We hire out brush-clearing machines to contractors and councils. Too many jobs are on banks where nobody should sit in a cab, so we want a remote-controlled tracked forestry mulcher.

1. It mulches brush and stems up to 80 mm thick, up, down and across banks of up to 45 degrees.
2. It cuts at least 1,100 mm per pass and follows uneven ground by itself. The cutting height can be set with hand tools, up to at least 50 mm.
3. Our trailers have a bed 4.0 m long and 1.65 m between the sides. The machine weighs no more than 2,000 kg ready for work and has four lashing points.
4. The front arms carry 750 kg, tool included. One person can change tools on site without a crane.
5. It travels at 8 km/h on the flat and clears 150 mm under its belly.
6. It works four hours at two-thirds load on one tank. Electrics are 12 V, like the rest of our fleet.
7. The transmitter's stop, a button on the machine and a lost radio signal each shut down the engine and set the brakes.
8. Customers drive into things. The front of the tool takes 5,000 N from a standing stem anywhere along its lower edge. Stones under the tracks do no harm.
9. Cooling keeps working in flying chaff, with the fan guarded to ISO 13857. Stones are not thrown back at the operator.
10. Cutting teeth and tracks are changed in the field with ordinary tools.

We expect to take 150 a year across our depots. This is a mid-priced machine: we will pay for long life, not for finish.

The maker should be an ordinary builder of plant: machining, welding, sheet and plate work, painting and assembly in house, with outside suppliers for castings, forgings, mouldings, rubber, electronics, engines and hydraulics.

## Design

**What the bank and the 750 kg ask for**

I start with the 45-degree climb at the full 2,000 kg. The slope takes 2,000 × 9.81 × 0.707 = 13.9 kN. With a tenth of the ground load for rolling, that makes 15.3 kN, or 7.6 kN a track. The track's cords run 160 mm from the sprocket's axis, so each side needs about 1,220 Nm. A 400 cc radial-piston wheel motor gives 1,500 Nm at 250 bar and 2,100 at 350. It drives the 14-tooth sprocket directly and brings its own bearings, seal and spring-applied brake. A small fast motor with a planetary gearbox would also do the job, but it adds gears and another oil to look after.

For the arms I put the 750 kg at the mulching rotor's distance, 1,210 mm from the pivot: 7.36 kN × 1.21 m = 8.9 kNm, and about 0.8 more for the arms and their hitch. Cylinders that push from below would hang in the ground clearance. I put them above the pivot, where they pull. That costs a quarter of their area, so they are 63/32 mm: 2,313 mm² × 18 MPa = 41.6 kN each. The shortest lever, with the arm fully down, is 140 mm, and the pair gives 11.6 kNm there.

**Fitting it between the tracks**

From crank pulley to gear pump, the engine and its pumps measure 1,158 mm. The tracks stand 1,010 mm apart inside, so the engine can't lie across between them. It lies lengthwise, flywheel forward, with the fan at the tail and tanks, valves and battery ahead.

Tool and travel pumps together move 70 cc × 3,000 rpm = 210 l/min. An open circuit would want a tank of about that many litres. Closed loops need only charge and leakage oil, so 23 litres is enough. A weak spot is that the motors' case oil returns through the cooler but through no filter. That line must get one before release, with a bypass so that the cases still see 2 bar at most.

The chassis is a tub with 10 mm S355 sides, and two 100 × 100 × 6 tubes run through it to carry the track frames. The lift cylinders' lugs close round the front tube, which takes 46 kN from each at relief pressure. At 150 machines a year I want no press tools, so nearly everything is laser-cut, folded and welded. Deep channels, such as the track frames, become two angles welded together, because our brake can't reach into them. Holes for the pivot and cylinder pins are bored after welding, which would pull them out of line. The 50 mm pivot shaft sees 46 kN × 36 mm / 12,270 mm³ = 135 MPa at the boss's face.

**Tracks that swallow stones**

In reverse the idler carries twice the track's pull: 2 × 9.35 = 18.7 kN at rated torque. The recoil spring is set to 20 kN, so it stays still under that, then gives 20 mm to a stone and reaches 26.4 kN. With less preload the idler would back off at rated pull too. At peak torque, with 26.2 kN on it, it does. Sag is set separately by a grease cylinder, which moves the idler 30 mm out for wear and 40 mm in for a track change.

At the stop, each of the idler's two bearings sees 13 kN. A 6205 ball bearing has a static rating of about 8 kN, so the idler gets NJ205 roller bearings. The twelve track rollers keep 6205s. The rollers are turned from C45. Idlers and sprockets, 300 of each a year, are sand-cast in ductile iron. The sprocket's cup tapers so that the pattern draws, and its hub seat has 3 mm to machine off.

**Power to a head that swings and rolls**

A shaft or belt from the engine would have to follow a 34-degree lift and 10 degrees of roll each way. Hoses do that easily, at a loss: of the engine's 27.5 kW, about 22 reach the rotor (78 Nm at 2,700 rpm). A motor on the rotor's end would stand some 230 mm outside the head's side plate, and 155 mm outside the track, where it would meet trees. I put it inside, behind the shell, and drive through three narrow V-belts. A jack bolt tightens them.

The rotor is a 219 × 8 mm tube with 27 carbide-tipped teeth at 46 mm pitch. At speed a 0.7 kg tooth pulls 0.7 × 283² × 0.143 = 8 kN. A tongue, 9.9 × 40 mm, keys each tooth into its holder and carries that at 20 MPa of shear. An M16 from behind holds the tooth on, and its head is out of the wear. At 4,050 a year the holders are investment-cast in weldable steel. The teeth stand in threes at 120 degrees, so their forces cancel. The welded rotor still needs balancing, and I have to buy that in.

The head rolls on an 80 mm pin, levelled by two springs, and a float valve frees the lift so that the skids follow the ground. Skid soles and counter-knives are 450 HB wear steel. Skid holes at 25 mm steps put the teeth 10, 35 or 60 mm above the soles.

The front flap has a 4 mm skin closed by a liner into a box. With 5,000 N in mid-span, the moment is 5,000 × 1,282 / 4 = 1.6 kNm. On about 39,000 mm³ in the weakest direction, that is 41 MPa. When shut, its ends rest on welded stops, which spares the cylinder.

**Chaff, stops and wiring**

A hinged box with 1 mm mesh covers the cooler, and the fan reverses its blade pitch to blow the mesh clean. Guard slots are 5.5 mm wide and the blades run 14 mm behind the guard's face; ISO 13857 asks for 10.

Two stop relays in series feed the pump and valve coils, and the relay that keeps the fuel on. The lid button, the receiver's stop contacts and the controller can each drop them. That shuts off fuel, centres the pumps and sets the brakes. Through a tilt sensor, the controller warns at 50 degrees and stops the engine at 55. The same sensor guards against tipping forward. I put the carrier's 1,250 kg at 720 mm behind the front idlers' axis and 400 mm up, and the raised head's 396 kg at 800 mm ahead of it and 840 mm up. Together they lie (1,250 × 720 − 396 × 800) / 1,646 = 354 mm behind it and 506 mm up, and would tip at 35 degrees. So from 20 degrees nose-down the controller opens the float valve, which lets the head down onto its skids, and blocks lifting. A heavier tool tips sooner and needs a smaller angle. Hoses to the arms hang in bights long enough for the full lift and end in flat-face couplings.

**Building and servicing**

Weldments are painted first. The arm goes on its shaft, then the engine with its pumps, cooler, hoop, control box and tanks, then the track units and, over their wheels, the rubber tracks. The head is built apart. To fit it, the operator drives the hitch bar under two hooks and lifts. A window in the mount centres on the float boss, and four M16 bolts lock it. The hood tilts 80 degrees on a gas spring.

**Against the brief**

The model that follows lacks the case-oil filter called for above and the slope winch called for below, which hold up its release.

- **Stems and banks:** 80 mm stems are to be tested. Pull at 45 degrees is met, 1,500 Nm against 1,220. Tipping sideways at 45 degrees would need a centre of mass about 725 mm up, and by the estimate above it lies 506 mm up with the head raised. Facing down such a bank with the head lifted, the machine would tip forward onto its skids, so the controller keeps the head down from 20 degrees nose-down. That is to be tested, and the angle corrected from the weighed centre of mass. Grip, engine lubrication and the hoop's strength are to be tested. Holding on 45 degrees is missed: the tracks need a grip of 1.0, and handbooks give about 0.9 on firm earth, so the machine would slide. It needs a braked winch to an anchor up the bank, for more than the slope's 13.9 kN. The winch's weight is to be worked out, and its place too, so that the rope stays clear of the rotor whether the machine works up, down or across.
- **Cut:** met, 1,240 mm and up to 60 mm high. The tracks run 115 mm outside the cut on each side, so passes must overlap. Ground-following is to be tested.
- **Trailer:** met, about 3.63 m long with the head down and 1.49 m over the four lashing eyes. The winch may add 0.37 m at most to the length.
- **Mass:** the specification is 1,646 kg. My estimate is nearer 1,750 dry, to be weighed. Both leave room under 2,000, but fuel, oil and the winch must fit in the last 250 kg.
- **Arms:** lifting 750 kg is met, 11.6 kNm against 9.7. With that load raised to where the mulcher's mass lies, the common centre is only (1,250 × 720 − 750 × 800) / 2,000 = 150 mm behind the front idlers' axis and 565 mm up. The machine would tip at 15 degrees nose-down, before the controller acts at 20, so for such a tool that angle must be set lower before release. Forward stability with that load raised is to be tested, and the one-person tool change is to be tried.
- **Travel:** met by calculation, 9 km/h, and 167 mm under the arms' heels.
- **Fuel and electrics:** four hours at 18.3 kW take about 22 of 28 litres, to be tested. 12 V is met.
- **Stops:** met for shutting down the engine and setting the brakes. Whether the brakes hold at 45 degrees is to be tested. The rotor has no brake of its own, but the centred pump blocks its motor's return, and the motor then turns against its relief valves. At 280 bar they hold it back with 28 cc × 28 MPa / 2π = 125 Nm. Rotor and pulleys have about 1.9 kg m², so they stop in 1.9 × 283 / 125 = 4.3 s. That run-down must be timed, and whether the belts bear the torque is to be tested.
- **Knocks:** bending is met with the flap shut, 41 MPa against the 355 at which S355 yields; when open, it gives way at its cylinder's 40 bar reliefs. Dents at its lip are to be tested, since the tracks can push harder than 5,000 N. Stones under the tracks have the 20 mm recoil, also to be tested.
- **Chaff and thrown stones:** the fan guard is met. Cooling, and the rubber curtain behind the rotor, are to be tested.
- **Field repairs:** teeth come off with a spanner: met. A track change needs a jack, a spanner, a lever and a grease gun, and is to be tried with the idler's 40 mm of slack.
- **Price and long life:** the price is not costed. Nor is long life shown: fatigue of the welds in arms, hitch and rotor, and the life of the bearings, must be worked out before release.

design.py (build123d, millimetres) builds the pieces and their assembly, and ends with product, the parts list, where each made piece names the folder of its shop programs. Its other words: bodies: what moves as one, the first standing still; joins: how the copies of a body hold; joints: a tree, each at 0 in the pose drawn; stops: copies that meet at the end of a range; loops: pins that close a linkage; couples: gears, screws, belts and cables; rolls: how it runs on the floor; springs: their two ends; cables: drawn only; order: each copy with the way it comes from, and how far; show: about six seconds of the product at work; along: threaded on before the wire is fixed; carries: the load of its use; yearly: how many are made in a year; spec: the ratings, loads, sizes and flows of such a product; drives: what moves each axis; tools: tool points with their payload. Part 1 of 6:

FILE: design.py
"""Remote-controlled tracked forestry mulcher. x points to the rear, z up; the left side is -y."""
import math
from functools import cache, partial

from build123d import *


# ---------------------------------------------------------------- main sizes
TRACK_Y, TRACK_W, TRACK_LINKS = 620, 230, 53
CARCASS, CORD, LUG_H, HORN_H = 32, 14.4, 34, 22  # rubber body, depth of the cords in it, tread lug, guide horn
IDLER, IDLER_R = (-812, 201), 135
SPROCKET, SPROCKET_R, SPROCKET_TEETH = (585, 328), 146, 14
ROLLER_R, ROLLER_PITCH, ROLLER_Z = 58, 225, 124
ROLLERS = [(k * ROLLER_PITCH, ROLLER_Z) for k in range(-2, 3)]
TOP_ROLLER = (208, 412)
RECOIL = 20  # what the idler gives to a stone, too little to let the track jump a tooth
TAKE_UP, LET_IN = 30, 40  # what the adjuster moves the idler out for a worn track, and in to change one

TUB_Y, TUB_WALL, TUB_TOP, FLOOR_Z, TAIL_X = 250, 10, 380, 182, 935
DECK_Z, SHELF_Z = 392, 298  # upper faces
BEAM, BEAM_WALL, BEAM_Z, BEAM_XS = 100, 6, 240, (-270, 180)
CRANK_Z, FAN_Z = 480, 660

PIVOT, LIFT_POSE, LIFT_RANGE = (-540, 225), 16, (-24, 10)  # the arm's shaft
ARM_PIVOT, ARM_PIN = (1210, 60), (891, 195)  # in the head's frame, whose origin is the rotor's axis
RAM_FOOT = (-268, 409)
ARM_Y, ARM_GAP, ARM_T = 290, 38, 12
FLOAT_Z, FLOAT_RANGE = 110, 10
HEAD_Y, HEAD_WALL = 650, 10  # inner face of the head's side plates
TIP_R, DRUM_R, DRUM_WALL, TEETH, TOOTH_PITCH = 190, 109.5, 8, 27, 46
FLAP_HINGE, FLAP_PIN, FLAP_FOOT, FLAP_RANGE = (-286, 304), (-113, 225), (250, 270), 60
MOTOR_AT, PULLEY_D = (285, 252), 150

HEAD = Pos(PIVOT[0], 0, PIVOT[1]) * Rot(0, LIFT_POSE, 0) * Pos(-ARM_PIVOT[0], 0, -ARM_PIVOT[1])
SIDES = (-1, 1)
WELD_FIT = 0.4  # play of a round tube or boss in the cut hole that it is welded into

S235, S355, WEAR, SHAFTING = "mild steel S235", "structural steel S355", "wear steel 450 HB", "hardened shaft steel"
C45, IRON, BEARING_STEEL = "steel C45", "ductile iron", "bearing steel 100Cr6"
YELLOW, GREY, BLACK, ZINC, BRIGHT = "#f8b90c paint", "#5b6165 paint", "#17171a paint", "zinc steel", "bright steel"

# ISO metric threads: pitch, clearance hole, hexagon across flats, bolt head height, nut height
PITCH = {3: 0.5, 4: 0.7, 5: 0.8, 6: 1, 8: 1.25, 10: 1.5, 12: 1.75, 14: 2, 16: 2, 20: 2.5, 22: 1.5, 24: 1.5, 48: 2}
CLEAR = {3: 3.4, 4: 4.5, 5: 5.5, 6: 6.6, 8: 9, 10: 11, 12: 13.5, 14: 15.5, 16: 17.5, 20: 22, 22: 22.5, 24: 24.5}
FLATS = {5: 8, 6: 10, 8: 13, 10: 16, 12: 18, 14: 21, 16: 24, 20: 30, 22: 27, 24: 32}
BOLT_HEAD = {6: 4, 8: 5.3, 10: 6.4, 12: 7.5, 16: 10, 20: 12.5}
NUT_H = {5: 4.7, 8: 6.8, 10: 8.4, 12: 10.8, 14: 12.8, 16: 14.8, 20: 18, 22: 6, 24: 7}
LOCK_NUT_H = {5: 6.2, 8: 9.2, 10: 11.4, 12: 14.9, 14: 17, 16: 19.1, 20: 22.8}
M16_DEEP, M20_DEEP = 28, 34  # blind threads in the ends of pins
# Bolts of M12 and over are grade 10.9. Every screw in a tapped hole is set with thread-locker, but for the hood's two foot bolts and those that set the belts.


# ---------------------------------------------------------------- sketching
def polar(r, angle, centre=(0, 0)):
    return centre[0] + r * math.cos(math.radians(angle)), centre[1] + r * math.sin(math.radians(angle))


def ring_of(d, count, start=0, centre=(0, 0)):
    """Points on a bolt circle."""
    return [polar(d / 2, start + 360 * k / count, centre) for k in range(count)]


def grid(us, vs):
    return [(u, v) for u in us for v in vs]


def heading(a, b):
    return math.degrees(math.atan2(b[1] - a[1], b[0] - a[0]))


def along(a, b, run, left=0):
    """The point so far from a toward b, and so far to the left of that line."""
    return polar(left, heading(a, b) + 90, polar(run, heading(a, b), a))


def corners(points, closed=True):
    """Lines through the points (u, v); a third number rounds that corner."""
    spots, marks = [Vector(*p[:2]) for p in points], []
    for k, spot in enumerate(spots):
        if len(points[k]) < 3 or not points[k][2]:
            marks.append([spot])
            continue
        r, back, on = points[k][2], (spots[k - 1] - spot).normalized(), (spots[(k + 1) % len(spots)] - spot).normalized()
        half = math.radians(back.get_angle(on)) / 2
        marks.append([spot + back * (r / math.tan(half)), spot + (back + on).normalized() * (r / math.sin(half) - r), spot + on * (r / math.tan(half))])
    edges = []
    for k, mark in enumerate(marks):
        if len(mark) == 3:
            edges.append(Edge.make_three_point_arc(*mark))
        start = marks[(k + 1) % len(marks)][0]
        if (closed or k < len(marks) - 1) and (start - mark[-1]).length > 1e-6:
            edges.append(Edge.make_line(mark[-1], start))
    return edges


def outline(points):
    return Wire(corners(points))


def rect(u0, u1, v0, v1, r=0):
    return outline([(u0, v0, r), (u1, v0, r), (u1, v1, r), (u0, v1, r)])


def circle(d, at=(0, 0)):
    return Wire.make_circle(d / 2, Plane((*at, 0)))


def holes(d, points):
    """Round holes; those of a thread's own diameter are tapped."""
    return [circle(d, at) for at in points]


def tube_hole(size, wall, at):
    """For a square hollow section, which lies on its lower edge and has 1 of play."""
    (u, v), half = at, size / 2
    return rect(u - half - 0.5, u + half + 0.5, v - half, v + half + 1, 1.5 * wall)


def slot(a, b, width):
    length, r = math.dist(a, b), width / 2
    return outline([(*along(a, b, run, left), r) for run, left in ((-r, -r), (length + r, -r), (length + r, r), (-r, r))])


def arc_slot(centre, radius, start, end, width):
    r, middle = width / 2, (start + end) / 2
    tips = polar(r, end + 90, polar(radius, end, centre)), polar(r, start - 90, polar(radius, start, centre))
    far, near = ([polar(radius + side, a, centre) for a in (start, middle, end)] for side in (r, -r))
    return Wire([Edge.make_three_point_arc(*arc) for arc in (far, (far[2], tips[0], near[2]), near[::-1], (near[0], tips[1], far[0]))])


def sector(centre, radius, start, end):
    rim = [polar(radius, angle, centre) for angle in (start, (start + end) / 2, end)]
    return Wire([Edge.make_line(centre, rim[0]), Edge.make_three_point_arc(*rim), Edge.make_line(rim[2], centre)])


def tangents(wheels):
    """The outward normal of each straight run of a loop that goes anticlockwise round wheels, each (centre, radius)."""
    return [heading(a, b) - math.degrees(math.acos((ra - rb) / math.dist(a, b))) for (a, ra), (b, rb) in zip(wheels, wheels[1:] + wheels[:1])]


def loop_outline(wheels, rise):
    runs, edges = tangents(wheels), []
    for k, (centre, r) in enumerate(wheels):
        (following, r_next), wrap = wheels[(k + 1) % len(wheels)], (runs[k] - runs[k - 1]) % 360
        edges.append(Edge.make_three_point_arc(*(polar(r + rise, runs[k - 1] + wrap * share, centre) for share in (0, 0.5, 1))))
        edges.append(Edge.make_line(polar(r + rise, runs[k], centre), polar(r_next + rise, runs[k], following)))
    return Wire(edges)


def blank(edge, *openings):
    """A sketch: an outline (a wire, or its corner points) with openings."""
    face = Face(edge if isinstance(edge, Wire) else outline(edge), list(openings))
    return face if face.normal_at().Z > 0 else -face


def turn_at(points, k):
    return (heading(points[k], points[k + 1]) - heading(points[k - 1], points[k]) + 180) % 360 - 180


def beside(points, gap):
    """The open line that runs so far to the left of these points."""
    inner = [polar(gap / math.cos(math.radians(turn_at(points, k) / 2)), heading(points[k - 1], points[k]) + turn_at(points, k) / 2 + 90, points[k]) for k in range(1, len(points) - 1)]
    return [along(points[0], points[1], 0, gap), *inner, along(points[-1], points[-2], 0, -gap)]


def folded_section(points, t, r):
    """The section of bent sheet that lies left of the points; r is the inside radius, unless a point gives its own."""
    faces = [[p[:2] for p in points], beside(points, t)]
    for k in range(1, len(points) - 1):
        inside, left = points[k][2] if len(points[k]) > 2 else r, turn_at(points, k) > 0
        faces[0][k], faces[1][k] = (*faces[0][k], inside + t * left), (*faces[1][k], inside + t * (not left))
    return blank(faces[0] + faces[1][::-1])


def flange_plane(a, b):
    """On the flange from a to b of a section in XZ: u runs from a toward b, v across, and the normal points into the metal."""
    u, n = polar(1, heading(a, b)), polar(1, heading(a, b) + 90)
    return Plane((a[0], 0, a[1]), (u[0], 0, u[1]), (n[0], 0, n[1]))


def cutter(plane, wires, depth):
    """Punches that go so deep from a plane."""
    return [Solid.extrude(plane * blank(wire), plane.z_dir * depth) for wire in wires]


def blind_thread(d, depth, face=0, way=-1):
    """Half section of a tapped blind hole, from its mouth to the drill's point."""
    core, drilled = round(d - PITCH[d] + 0.01, 1) / 2, depth + 3 * PITCH[d]
    return [(r, face + way * z) for r, z in ((d / 2, 0), (d / 2, depth), (core, depth), (core, drilled), (0, drilled + core * math.tan(math.radians(31))))]


def both_ends(half):
    """A half section that is the same each side of z = 0."""
    return [*half, *[(p[0], -p[1], *p[2:]) for p in half[::-1]]]


# ---------------------------------------------------------------- basic features
def plate(t, edge, *openings):
    with BuildPart() as cut:
        extrude(blank(edge, *openings), amount=t)
    return cut.part


def bent(points, t, r, width, cuts=()):
    """Sheet bent to a section in XZ, centred on y = 0; cuts are (flange, openings on it)."""
    with BuildPart() as sheet:
        extrude(Plane.XZ * folded_section(points, t, r), amount=width / 2, both=True)
        for k, wires in cuts:
            add(cutter(flange_plane(points[k], points[k + 1]), wires, t), mode=Mode.SUBTRACT)
    return sheet.part


def turned(profile):
    """Revolved about z from a half section of (radius, z) points."""
    with BuildPart() as body:
        revolve(Plane.XZ * blank(profile), Axis.Z)
    return body.part


def box_tube(w, h, wall, length, cross_holes=()):
    """Cold-formed hollow section along z from 0; cross holes are (d, z) and run along y."""
    with BuildPart() as tube:
        extrude(blank(rect(-w / 2, w / 2, -h / 2, h / 2, 2 * wall), rect(wall - w / 2, w / 2 - wall, wall - h / 2, h / 2 - wall, wall)), amount=length)
        for d, z in cross_holes:
            with Locations(Location((0, 0, z), (90, 0, 0))):
                Cylinder(d / 2, 2 * h, mode=Mode.SUBTRACT)
    return tube.part


def ring(bore, d, t):
    return plate(t, circle(d), circle(bore))


def block(xs, ys, zs, r=0):
    """A block between these limits, its edges rounded by r."""
    with BuildPart() as lump:
        with Locations(tuple(sum(span) / 2 for span in (xs, ys, zs))):
            Box(*(abs(span[1] - span[0]) for span in (xs, ys, zs)))
        if r:
            fillet(lump.edges(), r)
    return lump.part


def rod(d, a, b):
    """A cylinder from point a to point b."""
    way = Vector(b) - Vector(a)
    return Solid.make_cylinder(d / 2, way.length, Plane(a, z_dir=way))


def thread(d, a, b, male=False):
    return {"male": male, "d": d, "pitch": PITCH[d], "from": list(a), "to": list(b)}


def tapped(threads):
    """The holes of a bought unit's female threads."""
    return [rod(t["d"], t["from"], t["to"]) for t in threads if not t["male"]]


# ---------------------------------------------------------------- placing
def xz(y):
    """A sketch in (x, z) that lies at y and is extruded toward -y."""
    return Location(Plane.XZ.offset(-y))


def yz(x):
    """A sketch in (y, z) that lies at x and is extruded toward +x."""
    return Location(Plane.YZ.offset(x))


def pair(y, t):
    """Left and right plates that reach from y to y + t off the centre."""
    return [xz(-y), xz(y + t)]


def aim(point, way):
    """At a point, with the piece's z along a direction."""
    return Location(Plane(point, (0, 1, 0) if abs(way[0]) > 0.01 else (1, 0, 0), way))


def outward(points, y, way=1, sides=SIDES):
    """At (x, z) points y off the centre on each side, z pointing outward (or inward)."""
    return [aim((x, s * y, z), (0, s * way, 0)) for s in sides for x, z in points]


def upright(points, z):
    return [Pos(x, y, z) for x, y in points]


def mirrored(points):
    """(x, y) points on the left, then on the right."""
    return [(x, s * y) for s in SIDES for x, y in points]


def on_plane(plane, points, z=0, flip=False):
    return [Location(plane) * Pos(u, v, z) * Rot(180 * flip, 0, 0) for u, v in points]


def in_head(places):
    return [HEAD * place for place in places]


def head_point(x, y, z):
    return (HEAD * Pos(x, y, z)).position


def head_way(x, y, z):
    return head_point(x, y, z) - HEAD.position


# ---------------------------------------------------------------- the list of pieces
PIECES, MAKERS, PLACES, BODY_OF = {}, {}, {}, {}


def listed(name, entry, places, on):
    """Enters a piece with the place of each copy; on is its body, or the bodies that share the copies in turn."""
    def enter(maker):
        bodies = [on] if isinstance(on, str) else on
        PIECES[name], MAKERS[name], PLACES[name] = entry, maker, places
        BODY_OF.update({f"{name}-{k + 1}": bodies[k * len(bodies) // len(places)] for k in range(len(places))})
        return maker
    return enter


def made(name, material, finish, places, on="frame", **more):
    return listed(name, {"folder": name.lower().replace(" ", "_"), "material": material, "finish": finish, **more}, places, on)


def bought(name, what, places, on="frame", **more):
    return listed(name, {"bought": what, **more}, places, on)


def copies(name):
    piece = MAKERS[name]()
    return [place * piece for place in PLACES[name]]


# ---------------------------------------------------------------- standard parts
def hexagon(flats, z0, z1):
    with BuildPart() as prism:
        with BuildSketch(Plane.XY.offset(z0)):
            RegularPolygon(flats / 2, 6, major_radius=False)
        extrude(amount=z1 - z0)
    return prism.part


@cache
def make_hex_bolt(d, length):
    with BuildPart() as bolt:
        add(hexagon(FLATS[d], 0, BOLT_HEAD[d]))
        add(turned([(0, -length), (d / 2 - 0.6, -length), (d / 2, 0.6 - length), (d / 2, 0), (0, 0)]))
    return bolt.part


@cache
def make_nut(d):
    with BuildPart() as nut:
        add(hexagon(FLATS[d], 0, NUT_H[d]))
        Cylinder(d / 2, 3 * NUT_H[d], mode=Mode.SUBTRACT)
    return nut.part


@cache
def make_lock_nut(d):
    with BuildPart() as nut:
        add(make_nut(d))
        add(turned([(d / 2, NUT_H[d]), (0.47 * FLATS[d], NUT_H[d]), (0.4 * FLATS[d], LOCK_NUT_H[d]), (d / 2, LOCK_NUT_H[d])]))
    return nut.part


@cache
def make_button_screw(d, length):
    head, high, key = {3: (5.7, 1.65, 2), 4: (7.6, 2.2, 2.5), 5: (9.5, 2.75, 3), 6: (10.5, 3.3, 4)}[d]
    with BuildPart() as screw:
        add(turned([(0, -length), (d / 2, -length), (d / 2, 0), (head / 2, 0), (head / 2, 0.15 * high), (0.38 * head, 0.7 * high), (0.23 * head, high), (0, high)]))
        add(hexagon(key, 0.4 * high, high), mode=Mode.SUBTRACT)
    return screw.part


def make_countersunk_screw(d, length):
    with BuildPart() as screw:
        add(turned([(0, -length), (d / 2, -length), (d / 2, -0.62 * d), (1.12 * d, 0), (0, 0)]))
        add(hexagon(2 * d / 3, -0.4 * d, 0), mode=Mode.SUBTRACT)
    return screw.part


def make_rivet(d, grip):
    return turned([(0, -grip - 0.6 * d), (0.6 * d, -grip - 0.45 * d), (0.875 * d, -grip), (d / 2, -grip), (d / 2, 0), (0.875 * d, 0), (0.6 * d, 0.45 * d), (0, 0.6 * d)])


EYE_BOLTS = {8: (13, 20, 18, 10, 8), 12: (20.5, 30, 26, 15, 12)}  # DIN 580: shank, collar, height of the eye's middle, its inside radius, its wire


def make_eye_bolt(d):
    shank, collar, rise, hole, wire = EYE_BOLTS[d]
    with BuildPart() as eye:
        add(turned([(0, -shank), (d / 2, -shank), (d / 2, 0), (collar / 2, 0), (collar / 2, 0.5 * wire), (0.3 * collar, 0.85 * wire), (0, 0.85 * wire)]))
        with Locations(Location((0, 0, rise), (90, 0, 0))):
            Torus(hole + wire / 2, wire / 2)
    return eye.part


def bolts(name, d, length, places, on="frame"):
    bought(name, f"ISO4017 M{d}x{length}", places, on, finish=ZINC)(partial(make_hex_bolt, d, length))


def screws(name, d, length, places, on="frame"):
    bought(name, f"ISO7380 M{d}x{length}", places, on, finish=ZINC)(partial(make_button_screw, d, length))


def nuts(name, d, places, on="frame", finish=ZINC):
    """Lock nuts; those for grade 10.9 bolts are of full height and strength."""
    if d < 12:
        bought(name, f"ISO7040 M{d}", places, on, finish=finish)(partial(make_lock_nut, d))
    else:
        bought(name, f"nylon-insert lock nut M{d}, ISO 7040, class 10", places, on, material="steel", finish=finish, threads=[thread(d, (0, 0, 0), (0, 0, NUT_H[d]))])(partial(make_lock_nut, d))


def thin_nuts(name, d, places, on="frame"):
    bought(name, f"bulkhead nut M{d} x 1.5", places, on, material="steel", finish=ZINC, threads=[thread(d, (0, 0, 0), (0, 0, NUT_H[d]))])(partial(make_nut, d))


def washers(name, bore, d, t, places, on="frame"):
    bought(name, f"heavy washer {bore} x {d} x {t}", places, on, material="steel", finish=ZINC)(partial(ring, bore, d, t))


def shims(name, bore, d, t, places, on="frame"):
    """They fill the play that a welded fork is given; leaves are added or left out to suit it."""
    bought(name, f"shim pack {bore} x {d} x {t}, in leaves of 0.5", places, on, material="steel", finish=ZINC)(partial(ring, bore, d, t))


def locked_bolts(name, d, length, places, on):
    """Bolts on wedge lock washers, where they turn or shake hard."""
    size = {8: (8.7, 13.5, 2.5), 12: (13, 19.5, 2.5), 16: (17, 25.4, 3.4), 20: (21.4, 30.7, 3.4)}[d]
    bought(f"{name} lock washer", f"wedge lock washer pair M{d}, DIN 25201", places, on, material="steel", finish=ZINC)(partial(ring, *size))
    bolts(f"{name} bolt", d, length, [place * Pos(0, 0, size[2]) for place in places], on)


def grommet(opening, wall):
    """It lines a wall that lies below z = 0; opening(g) is the hole's edge, grown by g."""
    with BuildPart() as liner:
        for grow, z, t in ((4, 0, 3), (0, -wall, wall), (1, -wall - 2, 2)):
            add(Pos(0, 0, z) * plate(t, opening(grow), opening(-4)))
    return liner.part


def cylinder_eye(size, x, way):
    with BuildPart() as eye:
        with Locations(Location((x, 0, 0), (90, 0, 0))):
            Cylinder(size["boss"] / 2, size["eye"])
        with Locations((x + way * size["neck"] / 2, 0, 0)):
            Box(size["neck"], size["eye"], 0.8 * size["boss"])
        with Locations(Location((x, 0, 0), (90, 0, 0))):
            Cylinder(size["pin"] / 2 + 0.1, size["eye"], mode=Mode.SUBTRACT)
    return eye.part


PORT_RISE = 10


def cylinder_ports(size):
    return (size["port at"], size["front"] - size["gland"]) if "port" in size else ()


def make_cylinder_barrel(size, threads=()):
    """A welded cylinder's barrel: its pin lies along y at the origin, and the rod points to +x."""
    front = size["front"]
    with BuildPart() as barrel:
        add(rod(size["tube"], (size["neck"], 0, 0), (front, 0, 0)))
        chamfer(barrel.edges().filter_by(GeomType.CIRCLE), 2)
        for x in cylinder_ports(size):
            add(rod(size["port"], (x, 0, 0), (x, 0, size["tube"] / 2 + PORT_RISE)))
        add(rod(size["bore"], (size["neck"] + size["base"], 0, 0), (front - size["gland"], 0, 0)), mode=Mode.SUBTRACT)
        add([rod(size["rod"] + 0.1, (front - size["gland"], 0, 0), (front, 0, 0)), *tapped(threads)], mode=Mode.SUBTRACT)
        add(cylinder_eye(size, 0, 1))
    return barrel.part


def make_cylinder_rod(size):
    tail = size["neck"] + size["base"]
    with BuildPart() as piston:
        add(rod(size["bore"] - 0.1, (tail, 0, 0), (tail + size["piston"], 0, 0)))
        add(rod(size["rod"], (tail, 0, 0), (size["closed"] - size["neck"] + 2, 0, 0)))
        add(cylinder_eye(size, size["closed"], -1))
    return piston.part


def cylinder_places(size, foot, tip, y):
    """Barrel and rod, pinned at two (x, z) points that lie back to front, ports up."""
    barrel = Pos(foot[0], y, foot[1]) * Rot(0, 180 - heading(foot, tip), 0) * Rot(0, 0, 180)
    return barrel, barrel * Pos(math.dist(foot, tip) - size["closed"], 0, 0)


# ================================================================ track units
FRAME_T, FRAME_IN, FRAME_TOP, FRAME_BEND = 8, 70, 278, 10  # FRAME_IN: half the width between the walls
FRAME_OUT = FRAME_IN + FRAME_T
FRAME_SIDE = [(-790, 100), (470, 100), (492, 122), (482, 172), (410, 240), (410, 290), (-790, 290), (-790, 252), (-800, 252), (-836, 228), (-836, 148)]
IDLER_ROOM = [(-850, -24), (-635, -24, 60), (-595, 0, 15), (-635, 24, 60), (-850, 24)]  # in the frame's top; it runs out gently, since each turn bends the nose there
HATCHES = {"Front": (-500, -250), "Rear": (17, 205)}  # x of each access cover's two screws
HATCH_Z = 224
YOKE_T, YOKE_H, YOKE_BACK, BRIDGE_T, GUIDE = 15, 70, -668, 20, 12
YOKE_IN, YOKE_SINK, YOKE_SEAT, YOKE_NOSE = FRAME_IN - 1 - YOKE_T, 27, 7, 22
YOKE_END = YOKE_BACK + BRIDGE_T
SPRING_Z, SPRING_SEAT, ABUTMENT_X, ABUTMENT_T = 215, -430, -130, 20
SPRING_SPIGOT, SPIGOT_FRONT, SPIGOT_BACK = 57, ABUTMENT_X - 40, ABUTMENT_X + ABUTMENT_T + 8  # each end of the spring sits on such a spigot
MOTOR_PLATE_T, MOTOR_BOLTS = 15, ring_of(196, 8, 22.5)
MOTOR_Y = TRACK_Y - FRAME_OUT  # the drive motor's mounting face
PAD_T, PAD_BOLTS = 20, grid((-75, 75), (178, 234))
PAD_Y = MOTOR_Y - PAD_T
PAD_AHEAD = BEAM_XS[0] - ROLLERS[0][0] + 10  # from a beam's middle to its pad's front end
HUB_STUDS, HUB_FACE, HUB_PILOT, SPROCKET_W, SPROCKET_DISC = ring_of(140, 5, 90), 686, 92.7, 28, 14
BEARING = {"bore": 25, "d": 52, "w": 15, "seal": 7}  # size 205 behind a lip seal
ROLLER_BORE, IDLER_BORE, SPACER_D = BEARING["d"] - 0.015, BEARING["d"] - 0.03, 32  # tight seats, ground and bored, for outer rings that turn
ROLLER_SEAT, IDLER_SEAT = 40, 26  # from the wheel's middle to each bearing's shoulder
ROLLER_PLAY, IDLER_PLAY = 0.3, 0.2  # end play each way, so that no bolt can nip a pair of bearings
FORK_SHIM = 2  # a roller's axle with its caps ends so far short of each welded wall
WHEELS = [*ROLLERS, TOP_ROLLER]
UNITS = [Pos(0, s * TRACK_Y, 0) for s in SIDES]
ROLLER_BODIES = [f"{side} roller {k + 1}" for side in ("left", "right") for k in range(len(WHEELS))]
IDLER_BODIES, YOKE_BODIES, ADJUSTER_BODIES, SPROCKET_BODIES = ([f"{side} {what}" for side in ("left", "right")] for what in ("idler", "yoke", "adjuster", "sprocket"))


def in_units(places):
    return [unit * place for unit in UNITS for place in places]


def wheel_ends(wheels, y):
    """Both ends of each wheel's axle in both track units, z pointing away from the wheel."""
    return in_units([place for at in wheels for place in outward([at], y)])


def wheel_middles(wheels):
    return in_units([aim((x, 0, z), (0, -1, 0)) for x, z in wheels])


# The track runs round these circles.
LOOP = [(SPROCKET, SPROCKET_R), (TOP_ROLLER, ROLLER_R), (IDLER, IDLER_R), (ROLLERS[-1], ROLLER_R)]
RUNS = tangents(LOOP)
WRAPS = [(RUNS[k] - RUNS[k - 1]) % 360 for k in range(len(LOOP))]
SPANS = [math.sqrt(math.dist(a, b) ** 2 - (ra - rb) ** 2) for (a, ra), (b, rb) in zip(LOOP, LOOP[1:] + LOOP[:1])]
LINK = (sum(SPANS) + sum(math.radians(wrap) * (r + CORD) for wrap, (_, r) in zip(WRAPS, LOOP))) / TRACK_LINKS
SPROCKET_PHASE = RUNS[-1] + WRAPS[0] / 2  # one tooth points at the middle of the wrap


def on_track(run, rise, y=0):
    """A point so far along the cords from the middle of the sprocket's wrap, and so far out from the track's inner face."""
    run = (run + math.radians(WRAPS[0] / 2) * (SPROCKET_R + CORD)) % (LINK * TRACK_LINKS)
    for k, (centre, r) in enumerate(LOOP):
        arc = math.radians(WRAPS[k]) * (r + CORD)
        if run <= arc + SPANS[k] + 1e-6:
            angle = RUNS[k - 1] + math.degrees(min(run, arc) / (r + CORD))
            x, z = polar(max(run - arc, 0), angle + 90, polar(r + rise, angle, centre))
            return Vector(x, y, z)
        run -= arc + SPANS[k]


def track_block(run, rows):
    """A lug, horn or pocket, lofted across the track through rows of (y, shift, root width, root rise, top width, top rise)."""
    sections = []
    for y, shift, root_w, root, top_w, top in rows:
        origin = on_track(run + shift, 0, y)
        up = on_track(run + shift, 1, y) - origin
        on = up.cross(Vector(0, 1, 0))
        sections.append(Wire.make_polygon([origin + on * (u / 2) + up * v for u, v in ((-root_w, root), (root_w, root), (top_w, top), (-top_w, top))]))
    return Solid.make_loft(sections, ruled=True)


@bought("Rubber track", f"rubber track {TRACK_W} x 72 x {TRACK_LINKS}, high lug, with steel cords and cores", UNITS, material="rubber", finish="#55504c rubber", grams=62000)
def make_rubber_track():
    root, top, edge = CARCASS - 5, CARCASS + LUG_H, TRACK_W / 2
    lug = [(edge, 0, 34, root, 12, top - 6), (edge - 10, 0, 36, root, 13, top), (edge - 45, 2, 36, root, 13, top), (4, 42, 34, root, 13, top)]
    horn = [(21, 0, 32, 3, 14, -HORN_H), (30, 0, 32, 3, 14, -HORN_H), (40, 0, 32, 3, 24, -4)]
    pocket = [(y, 0, 44, -3, 28, 24) for y in (-17, 17)]
    with BuildPart() as track:
        extrude(Plane.XZ * blank(loop_outline(LOOP, CARCASS), loop_outline(LOOP, 0)), amount=edge, both=True)
        add([track_block((k + (s > 0) / 2) * LINK, [(s * y, *rest) for y, *rest in lug]) for k in range(TRACK_LINKS) for s in SIDES])
        add([track_block((k + 0.5) * LINK, [(s * y, *rest) for y, *rest in horn]) for k in range(TRACK_LINKS) for s in SIDES])
        add([track_block(k * LINK, pocket) for k in range(TRACK_LINKS)], mode=Mode.SUBTRACT)
    return track.part


def frame_half(s):  # the track frame's channel is too deep for the brake, so two angles are welded along its top
    section = [(s * FRAME_OUT, 100), (s * FRAME_OUT, FRAME_TOP), (0, FRAME_TOP)][::s]
    openings = [*holes(CLEAR[16], ROLLERS), circle(36, (-768, 190))]
    for front, back in HATCHES.values():
        openings += [*holes(8, [(front, HATCH_Z), (back, HATCH_Z)]), rect(front + 22, back - 22, 198, 230, 12)]
    with BuildPart() as half:
        extrude(Plane.YZ * folded_section(section, FRAME_T, FRAME_BEND), amount=900, both=True)
        extrude(Plane.XZ * blank(FRAME_SIDE, *openings), amount=100, both=True, mode=Mode.INTERSECT)
        add(cutter(Plane.XY.offset(FRAME_TOP - FRAME_T), [outline(IDLER_ROOM)], FRAME_T), mode=Mode.SUBTRACT)
    return half.part


@made("Left frame half", S235, GREY, UNITS)
def make_left_frame_half():
    return frame_half(-1)


@made("Right frame half", S235, GREY, UNITS)
def make_right_frame_half():
    return frame_half(1)


def access_cover(span):
    return plate(3, rect(span[0] - 17, span[1] + 17, 190, 246, 22), *holes(CLEAR[8], [(x, HATCH_Z) for x in span]))


@made("Front access cover", S235, GREY, pair(TRACK_Y + FRAME_OUT, 3))
def make_front_access_cover():
    return access_cover(HATCHES["Front"])


@made("Rear access cover", S235, GREY, pair(TRACK_Y + FRAME_OUT, 3))
def make_rear_access_cover():
    return access_cover(HATCHES["Rear"])


bolts("Access cover bolt", 8, 12, outward([(x, HATCH_Z) for span in HATCHES.values() for x in span], TRACK_Y + FRAME_OUT + 3))

TOWER_FOOT = FRAME_TOP - 3  # it stands on the frame's rounded corner
TOWER_BACK = [(408, FRAME_TOP), (408, 412), (292, 362)]


@made("Tower plate", S355, GREY, in_units(pair(FRAME_IN, FRAME_T)))
def make_tower_plate():
    return plate(FRAME_T, [(68, TOWER_FOOT), (410, TOWER_FOOT), (410, 420, 6), (282, 364, 8), (235, 442, 22), (185, 442, 22)], circle(CLEAR[16], TOP_ROLLER))


@made("Tower back", S235, GREY, UNITS)
def make_tower_back():
    return bent(TOWER_BACK, 6, 8, 2 * FRAME_IN)


@made("Motor plate", S355, GREY, pair(MOTOR_Y - MOTOR_PLATE_T, MOTOR_PLATE_T))
def make_motor_plate():
    x, z = SPROCKET
    edge = [(310, 170, 10), (480, 170, 60), (x + 120, z - 85, 105), (x + 120, z + 120, 112), (430, z + 120, 60), (310, 330, 30)]
    return plate(MOTOR_PLATE_T, edge, circle(166, SPROCKET), *holes(12, [(x + u, z + v) for u, v in MOTOR_BOLTS]))


@made("Frame pad", S355, GREY, [place * Pos(x, 0) for place in pair(PAD_Y, PAD_T) for x in BEAM_XS])
def make_frame_pad():  # the front one reaches over the first roller, and backs the frame's wall against the side load on a slope
    return plate(PAD_T, rect(-PAD_AHEAD, 100, 156, 256, 8), *holes(16, PAD_BOLTS))


EYE_SECTION = [(-60, 0), (0, 0), polar(56, 45)]


@made("Lashing eye", S355, GREY, [place * Rot(0, 0, angle if s < 0 else -angle) for s in SIDES for at, angle in (((-600, 178), 35), ((378, 200), 140)) for place in outward([at], TRACK_Y + FRAME_OUT, sides=[s])])
def make_lashing_eye():
    return bent(EYE_SECTION, 8, 18, 52, [(1, [circle(20, (36, 0))])])


@made("Guide bar", S355, GREY, in_units([Pos(-815, s * (FRAME_IN - GUIDE / 2), IDLER[1] + e * (YOKE_H + GUIDE + 2) / 2) * Rot(0, 90, 0) for s in SIDES for e in SIDES]))
def make_guide_bar():
    return plate(240, rect(-GUIDE / 2, GUIDE / 2, -GUIDE / 2, GUIDE / 2))


@made("Spring abutment", S355, GREY, in_units([yz(ABUTMENT_X)]))
def make_spring_abutment():
    top = FRAME_TOP - FRAME_T
    return plate(ABUTMENT_T, [(-FRAME_IN, 166), (FRAME_IN, 166), (FRAME_IN, top - 12), (FRAME_IN - 12, top), (12 - FRAME_IN, top), (-FRAME_IN, top - 12)], circle(SPRING_SPIGOT + WELD_FIT, (0, SPRING_Z)))


AXLE_SLOT = BEARING["bore"] + 0.1


def cheek_plate():
    return plate(YOKE_T, rect(-YOKE_NOSE, YOKE_END - IDLER[0], -YOKE_H / 2, YOKE_H / 2, 4), circle(CLEAR[12]))


@made("Yoke cheek", S355, BLACK, wheel_ends([IDLER], YOKE_IN), YOKE_BODIES)
def make_yoke_cheek():  # the track pulls the axle's end into a slot, which carries it
    with BuildPart() as cheek:
        add(cheek_plate())
        add(cutter(Plane.XY, [slot((-2 * YOKE_NOSE, 0), (0, 0), AXLE_SLOT)], YOKE_SEAT), mode=Mode.SUBTRACT)
        with Locations((0, 0, YOKE_T)):
            CounterSinkHole(CLEAR[12] / 2, YOKE_SINK / 2, counter_sink_angle=90)
    return cheek.part


@made("Yoke bridge", S355, BLACK, in_units([yz(YOKE_BACK)]), YOKE_BODIES)
def make_yoke_bridge():
    return plate(BRIDGE_T, rect(-YOKE_IN, YOKE_IN, IDLER[1] - YOKE_H / 2, 258), circle(20, (0, SPRING_Z)))


def on_spring_line(x, way=1):
    return in_units([aim((x, 0, SPRING_Z), (way, 0, 0))])


@made("Spring guide", S355, GREY, on_spring_line(SPIGOT_FRONT))
def make_spring_guide():  # welded through the abutment from behind; it centres the spring, 5 clear of roller and frame, and stops both nuts of the rod
    r, bore, length = SPRING_SPIGOT / 2, CLEAR[20] / 2, SPIGOT_BACK - SPIGOT_FRONT
    return turned([(bore, 0), (r - 3, 0), (r, 6), (r, length), (bore, length)])


# A grease cylinder stands between yoke and spring, and sets the track's sag through the front hatch without changing the spring's preload.
ADJUSTER = f"grease track adjuster 45/36 x {TAKE_UP + LET_IN}, 600 bar, with spring seat, M20 ends, and filling and bleeding valve"
ADJUSTER_D, ADJUSTER_BORE, ADJUSTER_ROD, ADJUSTER_GLAND, ADJUSTER_PISTON = 60, 45, 36, 20, 25
ADJUSTER_FRONT, SEAT_T, VALVE_X, ROD_THREAD = YOKE_END + LET_IN + 4, 15, -460, 28
SEAT_FLAT, SEAT_HALF = 80, FRAME_TOP - FRAME_T - SPRING_Z - 1  # the seat's flat runs under the frame's top, and keeps the valve at the hatch
PISTON_X = ADJUSTER_FRONT + ADJUSTER_GLAND + TAKE_UP
# Hot-coiled and preset, 318 N/mm: it holds the idler out with 20 kN, more than the rated pull in reverse puts on it, and gives 26.4 kN at the stop.
# That is 670 MPa of shear, where EN 13906-1 allows such a spring about 840.
RECOIL_SPRING = {"wire": 20, "outer": 100, "active_coils": 10, "free_length": 363, "fitted_length": ABUTMENT_X - SPRING_SEAT, "ends": "closed"}
ROD_L, ROD_SEAT = 430, SPRING_SEAT + SEAT_T  # the rod is long enough to draw the free spring together
ADJUSTER_THREAD = [thread(20, (0, 0, ROD_SEAT), (0, 0, ROD_SEAT - ROD_THREAD - 4))]
ADJUSTERS = [place * Rot(0, 0, 90 - 90 * s) for place, s in zip(on_spring_line(0), SIDES)]  # each valve points outward


@bought("Adjuster barrel", ADJUSTER, ADJUSTERS, ADJUSTER_BODIES, material="steel", finish=BLACK, grams=3600, threads=ADJUSTER_THREAD)
def make_adjuster_barrel():
    r, bore, neck, seat = ADJUSTER_D / 2, ADJUSTER_BORE / 2, ADJUSTER_ROD / 2 + 0.05, RECOIL_SPRING["outer"] / 2
    start, end, nose = PISTON_X - TAKE_UP, PISTON_X + ADJUSTER_PISTON + LET_IN, SPRING_SPIGOT / 2
    with BuildPart() as barrel:
        add(turned([(neck, ADJUSTER_FRONT), (r, ADJUSTER_FRONT), (r, SPRING_SEAT - SEAT_T), (seat, SPRING_SEAT - SEAT_T), (seat, SPRING_SEAT), (nose, SPRING_SEAT), (nose, ROD_SEAT - 1), (nose - 1, ROD_SEAT),
                    (0, ROD_SEAT), (0, end), (bore, end), (bore, start), (neck, start)]))
        with Locations((0, 0, SPRING_SEAT - SEAT_T)):
            add(plate(SEAT_T, rect(-SEAT_FLAT / 2, SEAT_FLAT / 2, -SEAT_HALF, SEAT_HALF, 3)))
        with Locations(Location((r - 4, 0, VALVE_X), (0, 90, 0))):
            add([hexagon(19, 0, 24), turned([(0, 24), (3, 24), (2.4, 27), (3.25, 29), (2, 32), (0, 32)])])
        add(tapped(ADJUSTER_THREAD), mode=Mode.SUBTRACT)
    return barrel.part


@bought("Adjuster rod", ADJUSTER, ADJUSTERS, YOKE_BODIES, material="steel, hard chromed", finish="chrome", grams=1100, threads=[thread(20, (0, 0, YOKE_END), (0, 0, YOKE_BACK + 1), male=True)])
def make_adjuster_rod():
    r, piston, tail = ADJUSTER_ROD / 2, ADJUSTER_BORE / 2 - 0.05, PISTON_X + ADJUSTER_PISTON
    return turned([(0, YOKE_BACK + 1), (10, YOKE_BACK + 1), (10, YOKE_END), (r, YOKE_END), (r, PISTON_X), (piston, PISTON_X), (piston, tail), (0, tail)])


def spring_tube(spring):
    return ring(spring["outer"] - 2 * spring["wire"], spring["outer"], spring["fitted_length"])


@made("Recoil spring", "spring steel", BLACK, on_spring_line(SPRING_SEAT))
def make_recoil_spring():
    return spring_tube(RECOIL_SPRING)


@bought("Tension rod", f"ROD M20x{ROD_L}", on_spring_line(ROD_SEAT - ROD_THREAD + ROD_L), ADJUSTER_BODIES, finish=ZINC)
def make_tension_rod():
    return turned([(0, -ROD_L), (10, -ROD_L), (10, 0), (0, 0)])


bought("Rod jam nut", "ISO4032 M20", on_spring_line(ROD_SEAT), ADJUSTER_BODIES, finish=ZINC)(partial(make_nut, 20))
nuts("Recoil stop nut", 20, on_spring_line(SPIGOT_FRONT - RECOIL, -1), ADJUSTER_BODIES)
nuts("Tension nut", 20, on_spring_line(SPIGOT_BACK), ADJUSTER_BODIES)  # set once, on the bench


def wheel_bore(d, seat, end):
    """Half of a wheel's bore, from its face in: seal and bearing seat, shoulder, through hole."""
    r = d / 2
    return [(r + 0.8, end), (r, end - 0.8), (r, seat), (22, seat)]


ROLLER_RIM, ROLLER_END, ROLLER_WAIST, ROLLER_GROOVE, ROLLER_FILLET = 66, 64, 34, 44, 2
ROLLER_RECESS = 67  # the flange of each cap runs in it
IDLER_END, IDLER_W = 50, 36


@made("Track roller", C45, BLACK, wheel_middles(WHEELS), ROLLER_BODIES)
def make_track_roller():
    half = [(ROLLER_WAIST, ROLLER_GROOVE, ROLLER_FILLET), (ROLLER_R, ROLLER_GROOVE), (ROLLER_R, ROLLER_RIM - 2), (ROLLER_R - 2, ROLLER_RIM), (ROLLER_RECESS / 2, ROLLER_RIM), (ROLLER_RECESS / 2, ROLLER_END)]
    return turned(both_ends(half + wheel_bore(ROLLER_BORE, ROLLER_SEAT, ROLLER_END)))


IDLER_HALF = [(IDLER_R, IDLER_W / 2), (116, IDLER_W / 2, 3), (110, 9, 6), (48, 9, 8), (44, IDLER_END)]  # rim, web and hub as cast


@made("Idler", IRON, BLACK, wheel_middles([IDLER]), IDLER_BODIES)
def make_idler():
    return turned(both_ends(IDLER_HALF + wheel_bore(IDLER_BORE, IDLER_SEAT - IDLER_PLAY, IDLER_END)))


AXLE_D, AXLE_THREAD = 30, 26
AXLE_SHORT = 0.5  # the idler's axle ends short of its slots' floors, so that the screws clamp spacers and inner rings
CAP_END, CAP_WEB, CAP_HOLE = FRAME_IN - FORK_SHIM, 4, 16.5
CAP_START = ROLLER_SEAT + BEARING["w"] + ROLLER_PLAY


def axle(fit, seat, end, screw):
    r = (BEARING["bore"] + fit) / 2
    half = [(AXLE_D / 2, seat), (r, seat), (r, end - 1), (r - 0.6, end), *blind_thread(screw, AXLE_THREAD, end)]
    return turned(both_ends(half))


@made("Roller axle", C45, BRIGHT, wheel_middles(WHEELS))
def make_roller_axle():  # g6, since the inner rings stand still under the load
    return axle(-0.01, ROLLER_SEAT - ROLLER_PLAY, CAP_END - CAP_WEB, 16)


@made("Idler axle", C45, BRIGHT, wheel_middles([IDLER]), YOKE_BODIES)
def make_idler_axle():
    return axle(0.01, IDLER_SEAT, YOKE_IN + YOKE_SEAT - AXLE_SHORT, 12)


SPACER_L, SPACER_BORE, SPACER_FLANGE, SPACER_FLANGE_T = YOKE_IN - IDLER_SEAT - BEARING["w"], BEARING["bore"] + 0.1, 64, 3
CAP_L = CAP_END - CAP_START


def seal_land(length):
    """Hardened and ground for the seal; its flange runs 1 off the wheel and keeps mud from the lip."""
    r, flange = SPACER_D / 2, length - SPACER_FLANGE_T
    return [(SPACER_BORE / 2, 0), (r - 0.5, 0), (r, 1), (r, flange, 0.5), (SPACER_FLANGE / 2, flange), (SPACER_FLANGE / 2, length)]


@made("Axle spacer", C45, "blackened steel", wheel_ends([IDLER], YOKE_IN - SPACER_L), YOKE_BODIES)
def make_axle_spacer():
    return turned([*seal_land(SPACER_L), (SPACER_BORE / 2, SPACER_L)])


@made("Axle cap", C45, "blackened steel", wheel_ends(WHEELS, CAP_START))
def make_axle_cap():  # the bolt clamps its web on the axle's end, so that none of its pull goes through the bearing
    return turned([*seal_land(CAP_L), (CAP_HOLE / 2, CAP_L), (CAP_HOLE / 2, CAP_L - CAP_WEB), (SPACER_BORE / 2, CAP_L - CAP_WEB)])


def make_inner_ring():
    return ring(BEARING["bore"], 33.6, BEARING["w"])


def make_outer_ring():
    return ring(34.1, BEARING["d"], BEARING["w"])


def make_wheel_seal():
    r, bore, w = BEARING["d"] / 2, SPACER_D / 2, BEARING["seal"]
    return turned([(r, 0), (r, w), (bore, w), (bore, w - 3), (bore + 2, w - 2), (r - 2, w - 2), (r - 2, 0)])


WHEEL_BEARING = "deep groove ball bearing 6205 C3, 25 x 52 x 15"  # its seat takes 0.01 of its 0.013 to 0.028 of play
IDLER_BEARING = "cylindrical roller bearing NJ205 C3, 25 x 52 x 15"  # in reverse the idler carries twice the track's pull, 26 kN
for wheel, bearing, wheels, seat, inset, fixed, turning in (("Roller", WHEEL_BEARING, WHEELS, ROLLER_SEAT, 0, "frame", ROLLER_BODIES), ("Idler", IDLER_BEARING, [IDLER], IDLER_SEAT, IDLER_PLAY, YOKE_BODIES, IDLER_BODIES)):
    bought(f"{wheel} inner ring", bearing, wheel_ends(wheels, seat), fixed, material=BEARING_STEEL, finish=BRIGHT, grams=42)(make_inner_ring)
    bought(f"{wheel} outer ring", bearing, wheel_ends(wheels, seat - inset), turning, material=BEARING_STEEL, finish=BRIGHT, grams=90)(make_outer_ring)
    bought(f"{wheel} seal", "rotary shaft seal 32 x 52 x 7, type AS, nbr", wheel_ends(wheels, seat + BEARING["w"] + 1), turning, material="rubber", finish="black rubber", grams=22)(make_wheel_seal)
shims("Roller shim", 17, 46, FORK_SHIM, wheel_ends(WHEELS, CAP_END))
washers("Roller washer", 17, 50, 5, wheel_ends(WHEELS, FRAME_OUT))
bolts("Roller bolt", 16, 40, wheel_ends(WHEELS, FRAME_OUT + 5))  # tightened to 160 N m only: 60 kN, or 260 MPa on the axle's end
bought("Idler screw", "ISO10642 M12x30", wheel_ends([IDLER], YOKE_IN + YOKE_T), YOKE_BODIES, finish=ZINC)(partial(make_countersunk_screw, 12, 30))


def on_hub(y, points=((0, 0),)):
    """Places that turn with each sprocket, y off the centre."""
    return [place * Rot(0, 0, -s * SPROCKET_PHASE) * Pos(u, v) for s in SIDES for place in outward([SPROCKET], y, sides=[s]) for u, v in points]


SPROCKET_Y = TRACK_Y - SPROCKET_W / 2
SPROCKET_SEAT = HUB_FACE - SPROCKET_Y
CAST_STOCK, SPROCKET_RECESS = 3, 86
CUP_OUTSIDE = [(116, 0), (116, SPROCKET_W), (110, SPROCKET_W + 6, 6), (107, SPROCKET_SEAT + SPROCKET_DISC)]  # as cast
CUP_INSIDE = [(95, 0), (91, SPROCKET_SEAT - CAST_STOCK, 4)]


def sprocket_teeth(grow=0):
    root, tip = SPROCKET_R + grow, SPROCKET_R + 20 + grow
    with BuildSketch() as wheel:
        Circle(root)
        with PolarLocations(0, SPROCKET_TEETH):
            add(blank([(root - 4, -18), (tip, -7.5, 3), (tip, 7.5, 3), (root - 4, 18)]))
        fillet([corner for corner in wheel.vertices() if corner.center().length < root + 0.1 and abs(corner.Y) > 1], 4)
    return wheel.sketch


@made("Sprocket", IRON, BLACK, on_hub(SPROCKET_Y), SPROCKET_BODIES)
def make_sprocket():
    face = SPROCKET_SEAT + SPROCKET_DISC
    with BuildPart() as sprocket:
        extrude(sprocket_teeth(), amount=SPROCKET_W)
        add(turned([(0, 0), *CUP_OUTSIDE, (0, face)]))
        add(turned([(0, 0), *CUP_INSIDE, (SPROCKET_RECESS, SPROCKET_SEAT - CAST_STOCK), (SPROCKET_RECESS, SPROCKET_SEAT), (0, SPROCKET_SEAT)]), mode=Mode.SUBTRACT)
        add(cutter(Plane.XY, [circle(HUB_PILOT + 0.1), *holes(CLEAR[14], HUB_STUDS)], face), mode=Mode.SUBTRACT)
    return sprocket.part


WHEEL_MOTOR = "radial piston wheel motor 400 cc, 350 bar, with taper roller bearings, shaft seal and spring-applied brake"

MOTOR_BACK, MOTOR_NOSE = -157, HUB_FACE - MOTOR_Y


@bought("Drive motor", WHEEL_MOTOR, outward([SPROCKET], MOTOR_Y), material="cast iron", finish=BLACK, grams=27000)
def make_drive_motor():
    with BuildPart() as motor:
        add(turned([(0, MOTOR_BACK), (62, MOTOR_BACK), (70, MOTOR_BACK + 8), (70, -105), (82, -100), (82, 0), (112, 0), (112, 16), (78, 16), (64, 60), (64, MOTOR_NOSE - 18), (30, MOTOR_NOSE - 18), (30, -30), (45, -30), (45, -70), (0, -70)]))
        add(cutter(Plane.XY, holes(CLEAR[12], MOTOR_BOLTS), 16), mode=Mode.SUBTRACT)
    return motor.part


STUD_THREADS = [thread(14, (*at, MOTOR_NOSE + 6), (*at, MOTOR_NOSE + 36), male=True) for at in HUB_STUDS]


@bought("Drive hub", WHEEL_MOTOR, on_hub(MOTOR_Y), SPROCKET_BODIES, material="steel", finish="blackened steel", grams=8000, threads=STUD_THREADS)
def make_drive_hub():
    top, pilot = MOTOR_NOSE, HUB_PILOT / 2
    with BuildPart() as hub:
        add(turned([(0, -69.9), (44.9, -69.9), (44.9, -30.1), (29.95, -30.1), (29.95, top - 16), (85, top - 16), (85, top), (pilot, top), (pilot, top + 16), (30, top + 16), (30, top + 13), (31, top + 13), (31, top + 8), (0, top + 8)]))
        add(cutter(Plane.XY.offset(top), holes(14, HUB_STUDS), 36))
    return hub.part


@bought("Hub cap", "snap-in hub cap 84 mm for a 60 mm bore", on_hub(HUB_FACE + 16), SPROCKET_BODIES, material="PP", finish="#f5a91a plastic", grams=35)
def make_hub_cap():
    return turned([(28.4, -7), (29.6, -7), (30.4, -3.1), (29.9, -3.1), (29.9, 0), (42, 0), (42, 5), (39, 8), (33, 8), (31, 6), (0, 7), (0, 3), (28.4, 3)])


bolts("Drive motor bolt", 12, 30, [place * Pos(u, v) for place in outward([SPROCKET], MOTOR_Y + 16) for u, v in MOTOR_BOLTS])
nuts("Sprocket nut", 14, on_hub(HUB_FACE + SPROCKET_DISC, HUB_STUDS), SPROCKET_BODIES, "blackened steel")


# ================================================================ chassis
TUB_IN = TUB_Y - TUB_WALL
FLOOR = [(-770, 372), (-770, 272), (-680, FLOOR_Z), (690, FLOOR_Z), (930, 320), (930, TUB_TOP)]  # its tail rises at the departure angle
FLOOR_T, BELLY_XS = 6, (-100, 440)
BELLY_BOLTS = grid((-95, 95), (-165, 0, 165))
FLANGE_T = 12
PIVOT_D, PIVOT_TUBE, PIVOT_WALL, PIVOT_END = 50, 60.3, 4, 254
SHAFT_BOSS, SHAFT_BOSS_L, SHAFT_BORE, CROSS_HOLE = 70, 60, PIVOT_D + 0.04, 12.2
MOUNTS = mirrored([(280, 198), (570, 198)])  # engine mounts
MOUNT_Z, MOUNT_H, MOUNT_STUD = 340, 40, 20
PUMP_REST, PUMP_HALF = (-300, 0), 72  # a fifth mount carries the overhang of the pumps
REST_BOLTS, OIL_DRAIN = mirrored([(PUMP_REST[0], 103)]), (-630, 120)
HOOP_X, HOOP_Y, HOOP_TOP, HOOP_BEND = -73, 320, 1175, 170  # centre line of the tube
HOOP_BOLTS = grid((HOOP_X - 62, HOOP_X + 62), (HOOP_Y - 26, HOOP_Y + 26))
GUARD_Y, GUARD_BOLTS = 285, [(170, 312), (370, 312), (570, 312)]
COOLER_Y, COOLER_TOP, CHEEK_T = 268, 930, 5
CHEEK_BOLTS = [(865, 305), (915, 305)]
STAND_POSTS, STAND_Z = mirrored([(-125, 256), (72, 256)]), 534
TANK_POSTS, FUEL_Z = mirrored([(-515, 106), (-108, 118)]), 604
POST_THREAD = 22
OIL_BOLTS = mirrored([(-690, 214), (-560, 214)])
VALVE_BOLTS, EARTH_BOLT = grid((-345, -195), (-215, -140)), (90, 170)
COMPRESSOR_BOLTS, FILTER_BOLTS, HORN_BOLTS = [(-480, 170), (-360, 170)], [(-30, -175), (80, -175)], [(-135, -175), (-58, -175)]
HOSE_PORT = (585, 280)  # the travel hoses leave the tub here


def hose_port(grow=0, at=(0, 0)):
    return rect(at[0] - 58 - grow, at[0] + 58 + grow, at[1] - 42 - grow, at[1] + 42 + grow, 25 + grow)


def beam_hole(x):
    return tube_hole(BEAM, BEAM_WALL, (x, BEAM_Z))


@made("Chassis side", S355, GREY, pair(TUB_IN, TUB_WALL))
def make_chassis_side():
    edge = [(-774, 270), (-682, 178), (691, 178), (TAIL_X, 318), (TAIL_X, TUB_TOP), (-400, TUB_TOP, 20), (-460, 320, 20), (-774, 320)]
    return plate(TUB_WALL, edge, *map(beam_hole, BEAM_XS), circle(SHAFT_BOSS + WELD_FIT, PIVOT), hose_port(at=HOSE_PORT))


bought("Port trim", "rubber edge trim for 10 mm plate, 360 long", outward([HOSE_PORT], TUB_Y), material="rubber EPDM", finish="black rubber", grams=45)(partial(grommet, hose_port, TUB_WALL))


@made("Chassis floor", S235, GREY, [Pos()])
def make_chassis_floor():
    hatches = [wire for x in BELLY_XS for u in [x - FLOOR[2][0]] for wire in (rect(u - 75, u + 75, -145, 145, 30), *holes(6, [(u + a, b) for a, b in BELLY_BOLTS]))]
    return bent(FLOOR, FLOOR_T, 8, 2 * TUB_IN, [(2, [*hatches, circle(50, (OIL_DRAIN[0] - FLOOR[2][0], OIL_DRAIN[1]))])])


@made("Belly plate", S355, GREY, upright([(x, 0) for x in BELLY_XS], FLOOR_Z - 6))
def make_belly_plate():
    return plate(6, rect(-112, 112, -182, 182, 15), *holes(CLEAR[6], BELLY_BOLTS))


bolts("Belly bolt", 6, 12, [aim((x + u, v, FLOOR_Z - 6), (0, 0, -1)) for x in BELLY_XS for u, v in BELLY_BOLTS])


@made("Cross beam", S355, GREY, [aim((x, PAD_Y - FLANGE_T, BEAM_Z), (0, -1, 0)) for x in BEAM_XS])
def make_cross_beam():
    return box_tube(BEAM, BEAM, BEAM_WALL, 2 * (PAD_Y - FLANGE_T))


@made("Beam flange", S355, GREY, [place * Pos(x, 0) for place in pair(PAD_Y - FLANGE_T, FLANGE_T) for x in BEAM_XS])
def make_beam_flange():
    return plate(FLANGE_T, [(-100, 156, 8), (100, 156, 8), (100, 262, 8), (60, 302, 8), (-60, 302, 8), (-100, 262, 8)], *holes(CLEAR[16], PAD_BOLTS))


bolts("Track frame bolt", 16, 30, outward([(x + u, z) for x in BEAM_XS for u, z in PAD_BOLTS], PAD_Y - FLANGE_T, -1))


TUBE_HALF = PIVOT_END - SHAFT_BOSS_L


def cross_hole():
    return rod(CROSS_HOLE, (-PIVOT_TUBE, 0, 0), (PIVOT_TUBE, 0, 0))


@made("Pivot tube", S355, GREY, outward([PIVOT], 0, sides=[-1]))
def make_pivot_tube():  # ties the two bosses together, and takes the shaft's cross bolt
    with BuildPart() as tube:
        extrude(blank(circle(PIVOT_TUBE), circle(PIVOT_TUBE - 2 * PIVOT_WALL)), amount=TUBE_HALF, both=True)
        add(cross_hole(), mode=Mode.SUBTRACT)
    return tube.part


def boss_section(d, bore, length):
    r, seat = d / 2, bore / 2
    return [(seat + 0.7, 0), (r - 1, 0), (r, 1), (r, length - 1), (r - 1, length), (seat + 0.7, length), (seat, length - 1), (seat, 1)]


@made("Shaft boss", S355, GREY, outward([PIVOT], TUBE_HALF))
def make_shaft_boss():  # both are bored in line after welding
    return turned(boss_section(SHAFT_BOSS, SHAFT_BORE, SHAFT_BOSS_L))


ARM_PLATES = [Pos(0, s * ARM_Y, 0) * place for s in SIDES for place in pair(ARM_GAP / 2, ARM_T)]  # from left to right
ARM_IN, ARM_OUT = ARM_Y - ARM_GAP / 2 - ARM_T, ARM_Y + ARM_GAP / 2 + ARM_T
RAM_PIN, RAM_PIN_BORE = 30, 30.05  # the holes are bored after welding


@made("Cylinder lug", S355, GREY, ARM_PLATES)
def make_cylinder_lug(bore=RAM_PIN_BORE):  # a collar round the front beam, which takes the cylinder's 46 kN in torsion
    (x, z), beam = RAM_FOOT, BEAM_XS[0]
    right = [(beam + 72, 174, 20), (beam + 72, 305, 20), (x + 36, 365, 40), (x + 31, z + 31, 28)]
    left = [(x - 31, z + 31, 28), (x - 36, 365, 40), (beam - 72, 305, 20), (beam - 72, 174, 20)]
    return plate(ARM_T, right + left, beam_hole(beam), circle(bore, RAM_FOOT))


@made("Deck", S355, GREY, [Pos(0, 0, DECK_Z) * Rot(180, 0, 0), Pos(0, 0, TUB_TOP)])
def make_deck():
    edge = [(-170, 234), (TAIL_X, 234), (TAIL_X, 330, 10), (60, 330, 20), (20, 368, 20), (-170, 368, 15)]
    return plate(DECK_Z - TUB_TOP, edge, *holes(12, HOOP_BOLTS), *holes(8, GUARD_BOLTS + CHEEK_BOLTS))


@made("Shelf", S355, GREY, [Pos(0, 0, SHELF_Z - 8)])
def make_shelf():  # carries the tanks and valves
    screwed = [*OIL_BOLTS, *VALVE_BOLTS, *COMPRESSOR_BOLTS, *FILTER_BOLTS, *HORN_BOLTS, *REST_BOLTS, EARTH_BOLT]
    half = [(-764, TUB_IN), (128, TUB_IN), (128, 80, 10), (-205, 80, 30)]  # open under the flywheel housing, which sways on its mounts
    edge = [(x, s * y, *r) for s in SIDES for x, y, *r in half[::-s]]
    return plate(8, edge, rect(-700, -550, -160, 160, 30), rect(-490, -345, -80, 80, 30), *holes(8, screwed))


@made("Engine bearer", S355, GREY, [Pos(x, y, MOUNT_Z - 12) * Rot(0, 0, 180 * (y < 0)) for x, y in MOUNTS])
def make_engine_bearer():
    wall = TUB_IN - MOUNTS[-1][1]
    return plate(12, [(-60, wall), (-36, -36, 20), (36, -36, 20), (60, wall)], circle(10))


def post(d, height, screw):
    return turned([(0, 0), (d / 2, 0), (d / 2, height), *blind_thread(screw, POST_THREAD, height)])


@made("Stand post", S355, GREY, upright(STAND_POSTS, DECK_Z))
def make_stand_post():
    return post(35, STAND_Z - DECK_Z, 10)


@made("Tank post", S355, GREY, upright(TANK_POSTS, SHELF_Z))
def make_tank_post():
    return post(22, FUEL_Z - SHELF_Z, 8)


def hat(half, height, foot, t, r, width, screw, inset, *crown):
    """Flat bar bent over a room of this half width and height, with a hole so far from the end of each foot."""
    side = [(half, height), (half, 0), (half + foot, 0)]
    section = [(s * u, z) for s in SIDES for u, z in side[::s]]
    return bent(section, t, r, width, [*[(k, [circle(CLEAR[screw], (u, 0))]) for k, u in ((0, inset), (4, foot - inset))], *[(2, [circle(d, (half, 0))]) for d in crown]])


REST_T, REST_W, REST_BEND, REST_HALF, REST_FOOT = 6, 50, 9, 42, 75
REST_Z = CRANK_Z - PUMP_HALF - MOUNT_H - REST_T
REST_HOLE = REST_HALF + REST_FOOT - REST_BOLTS[1][1]
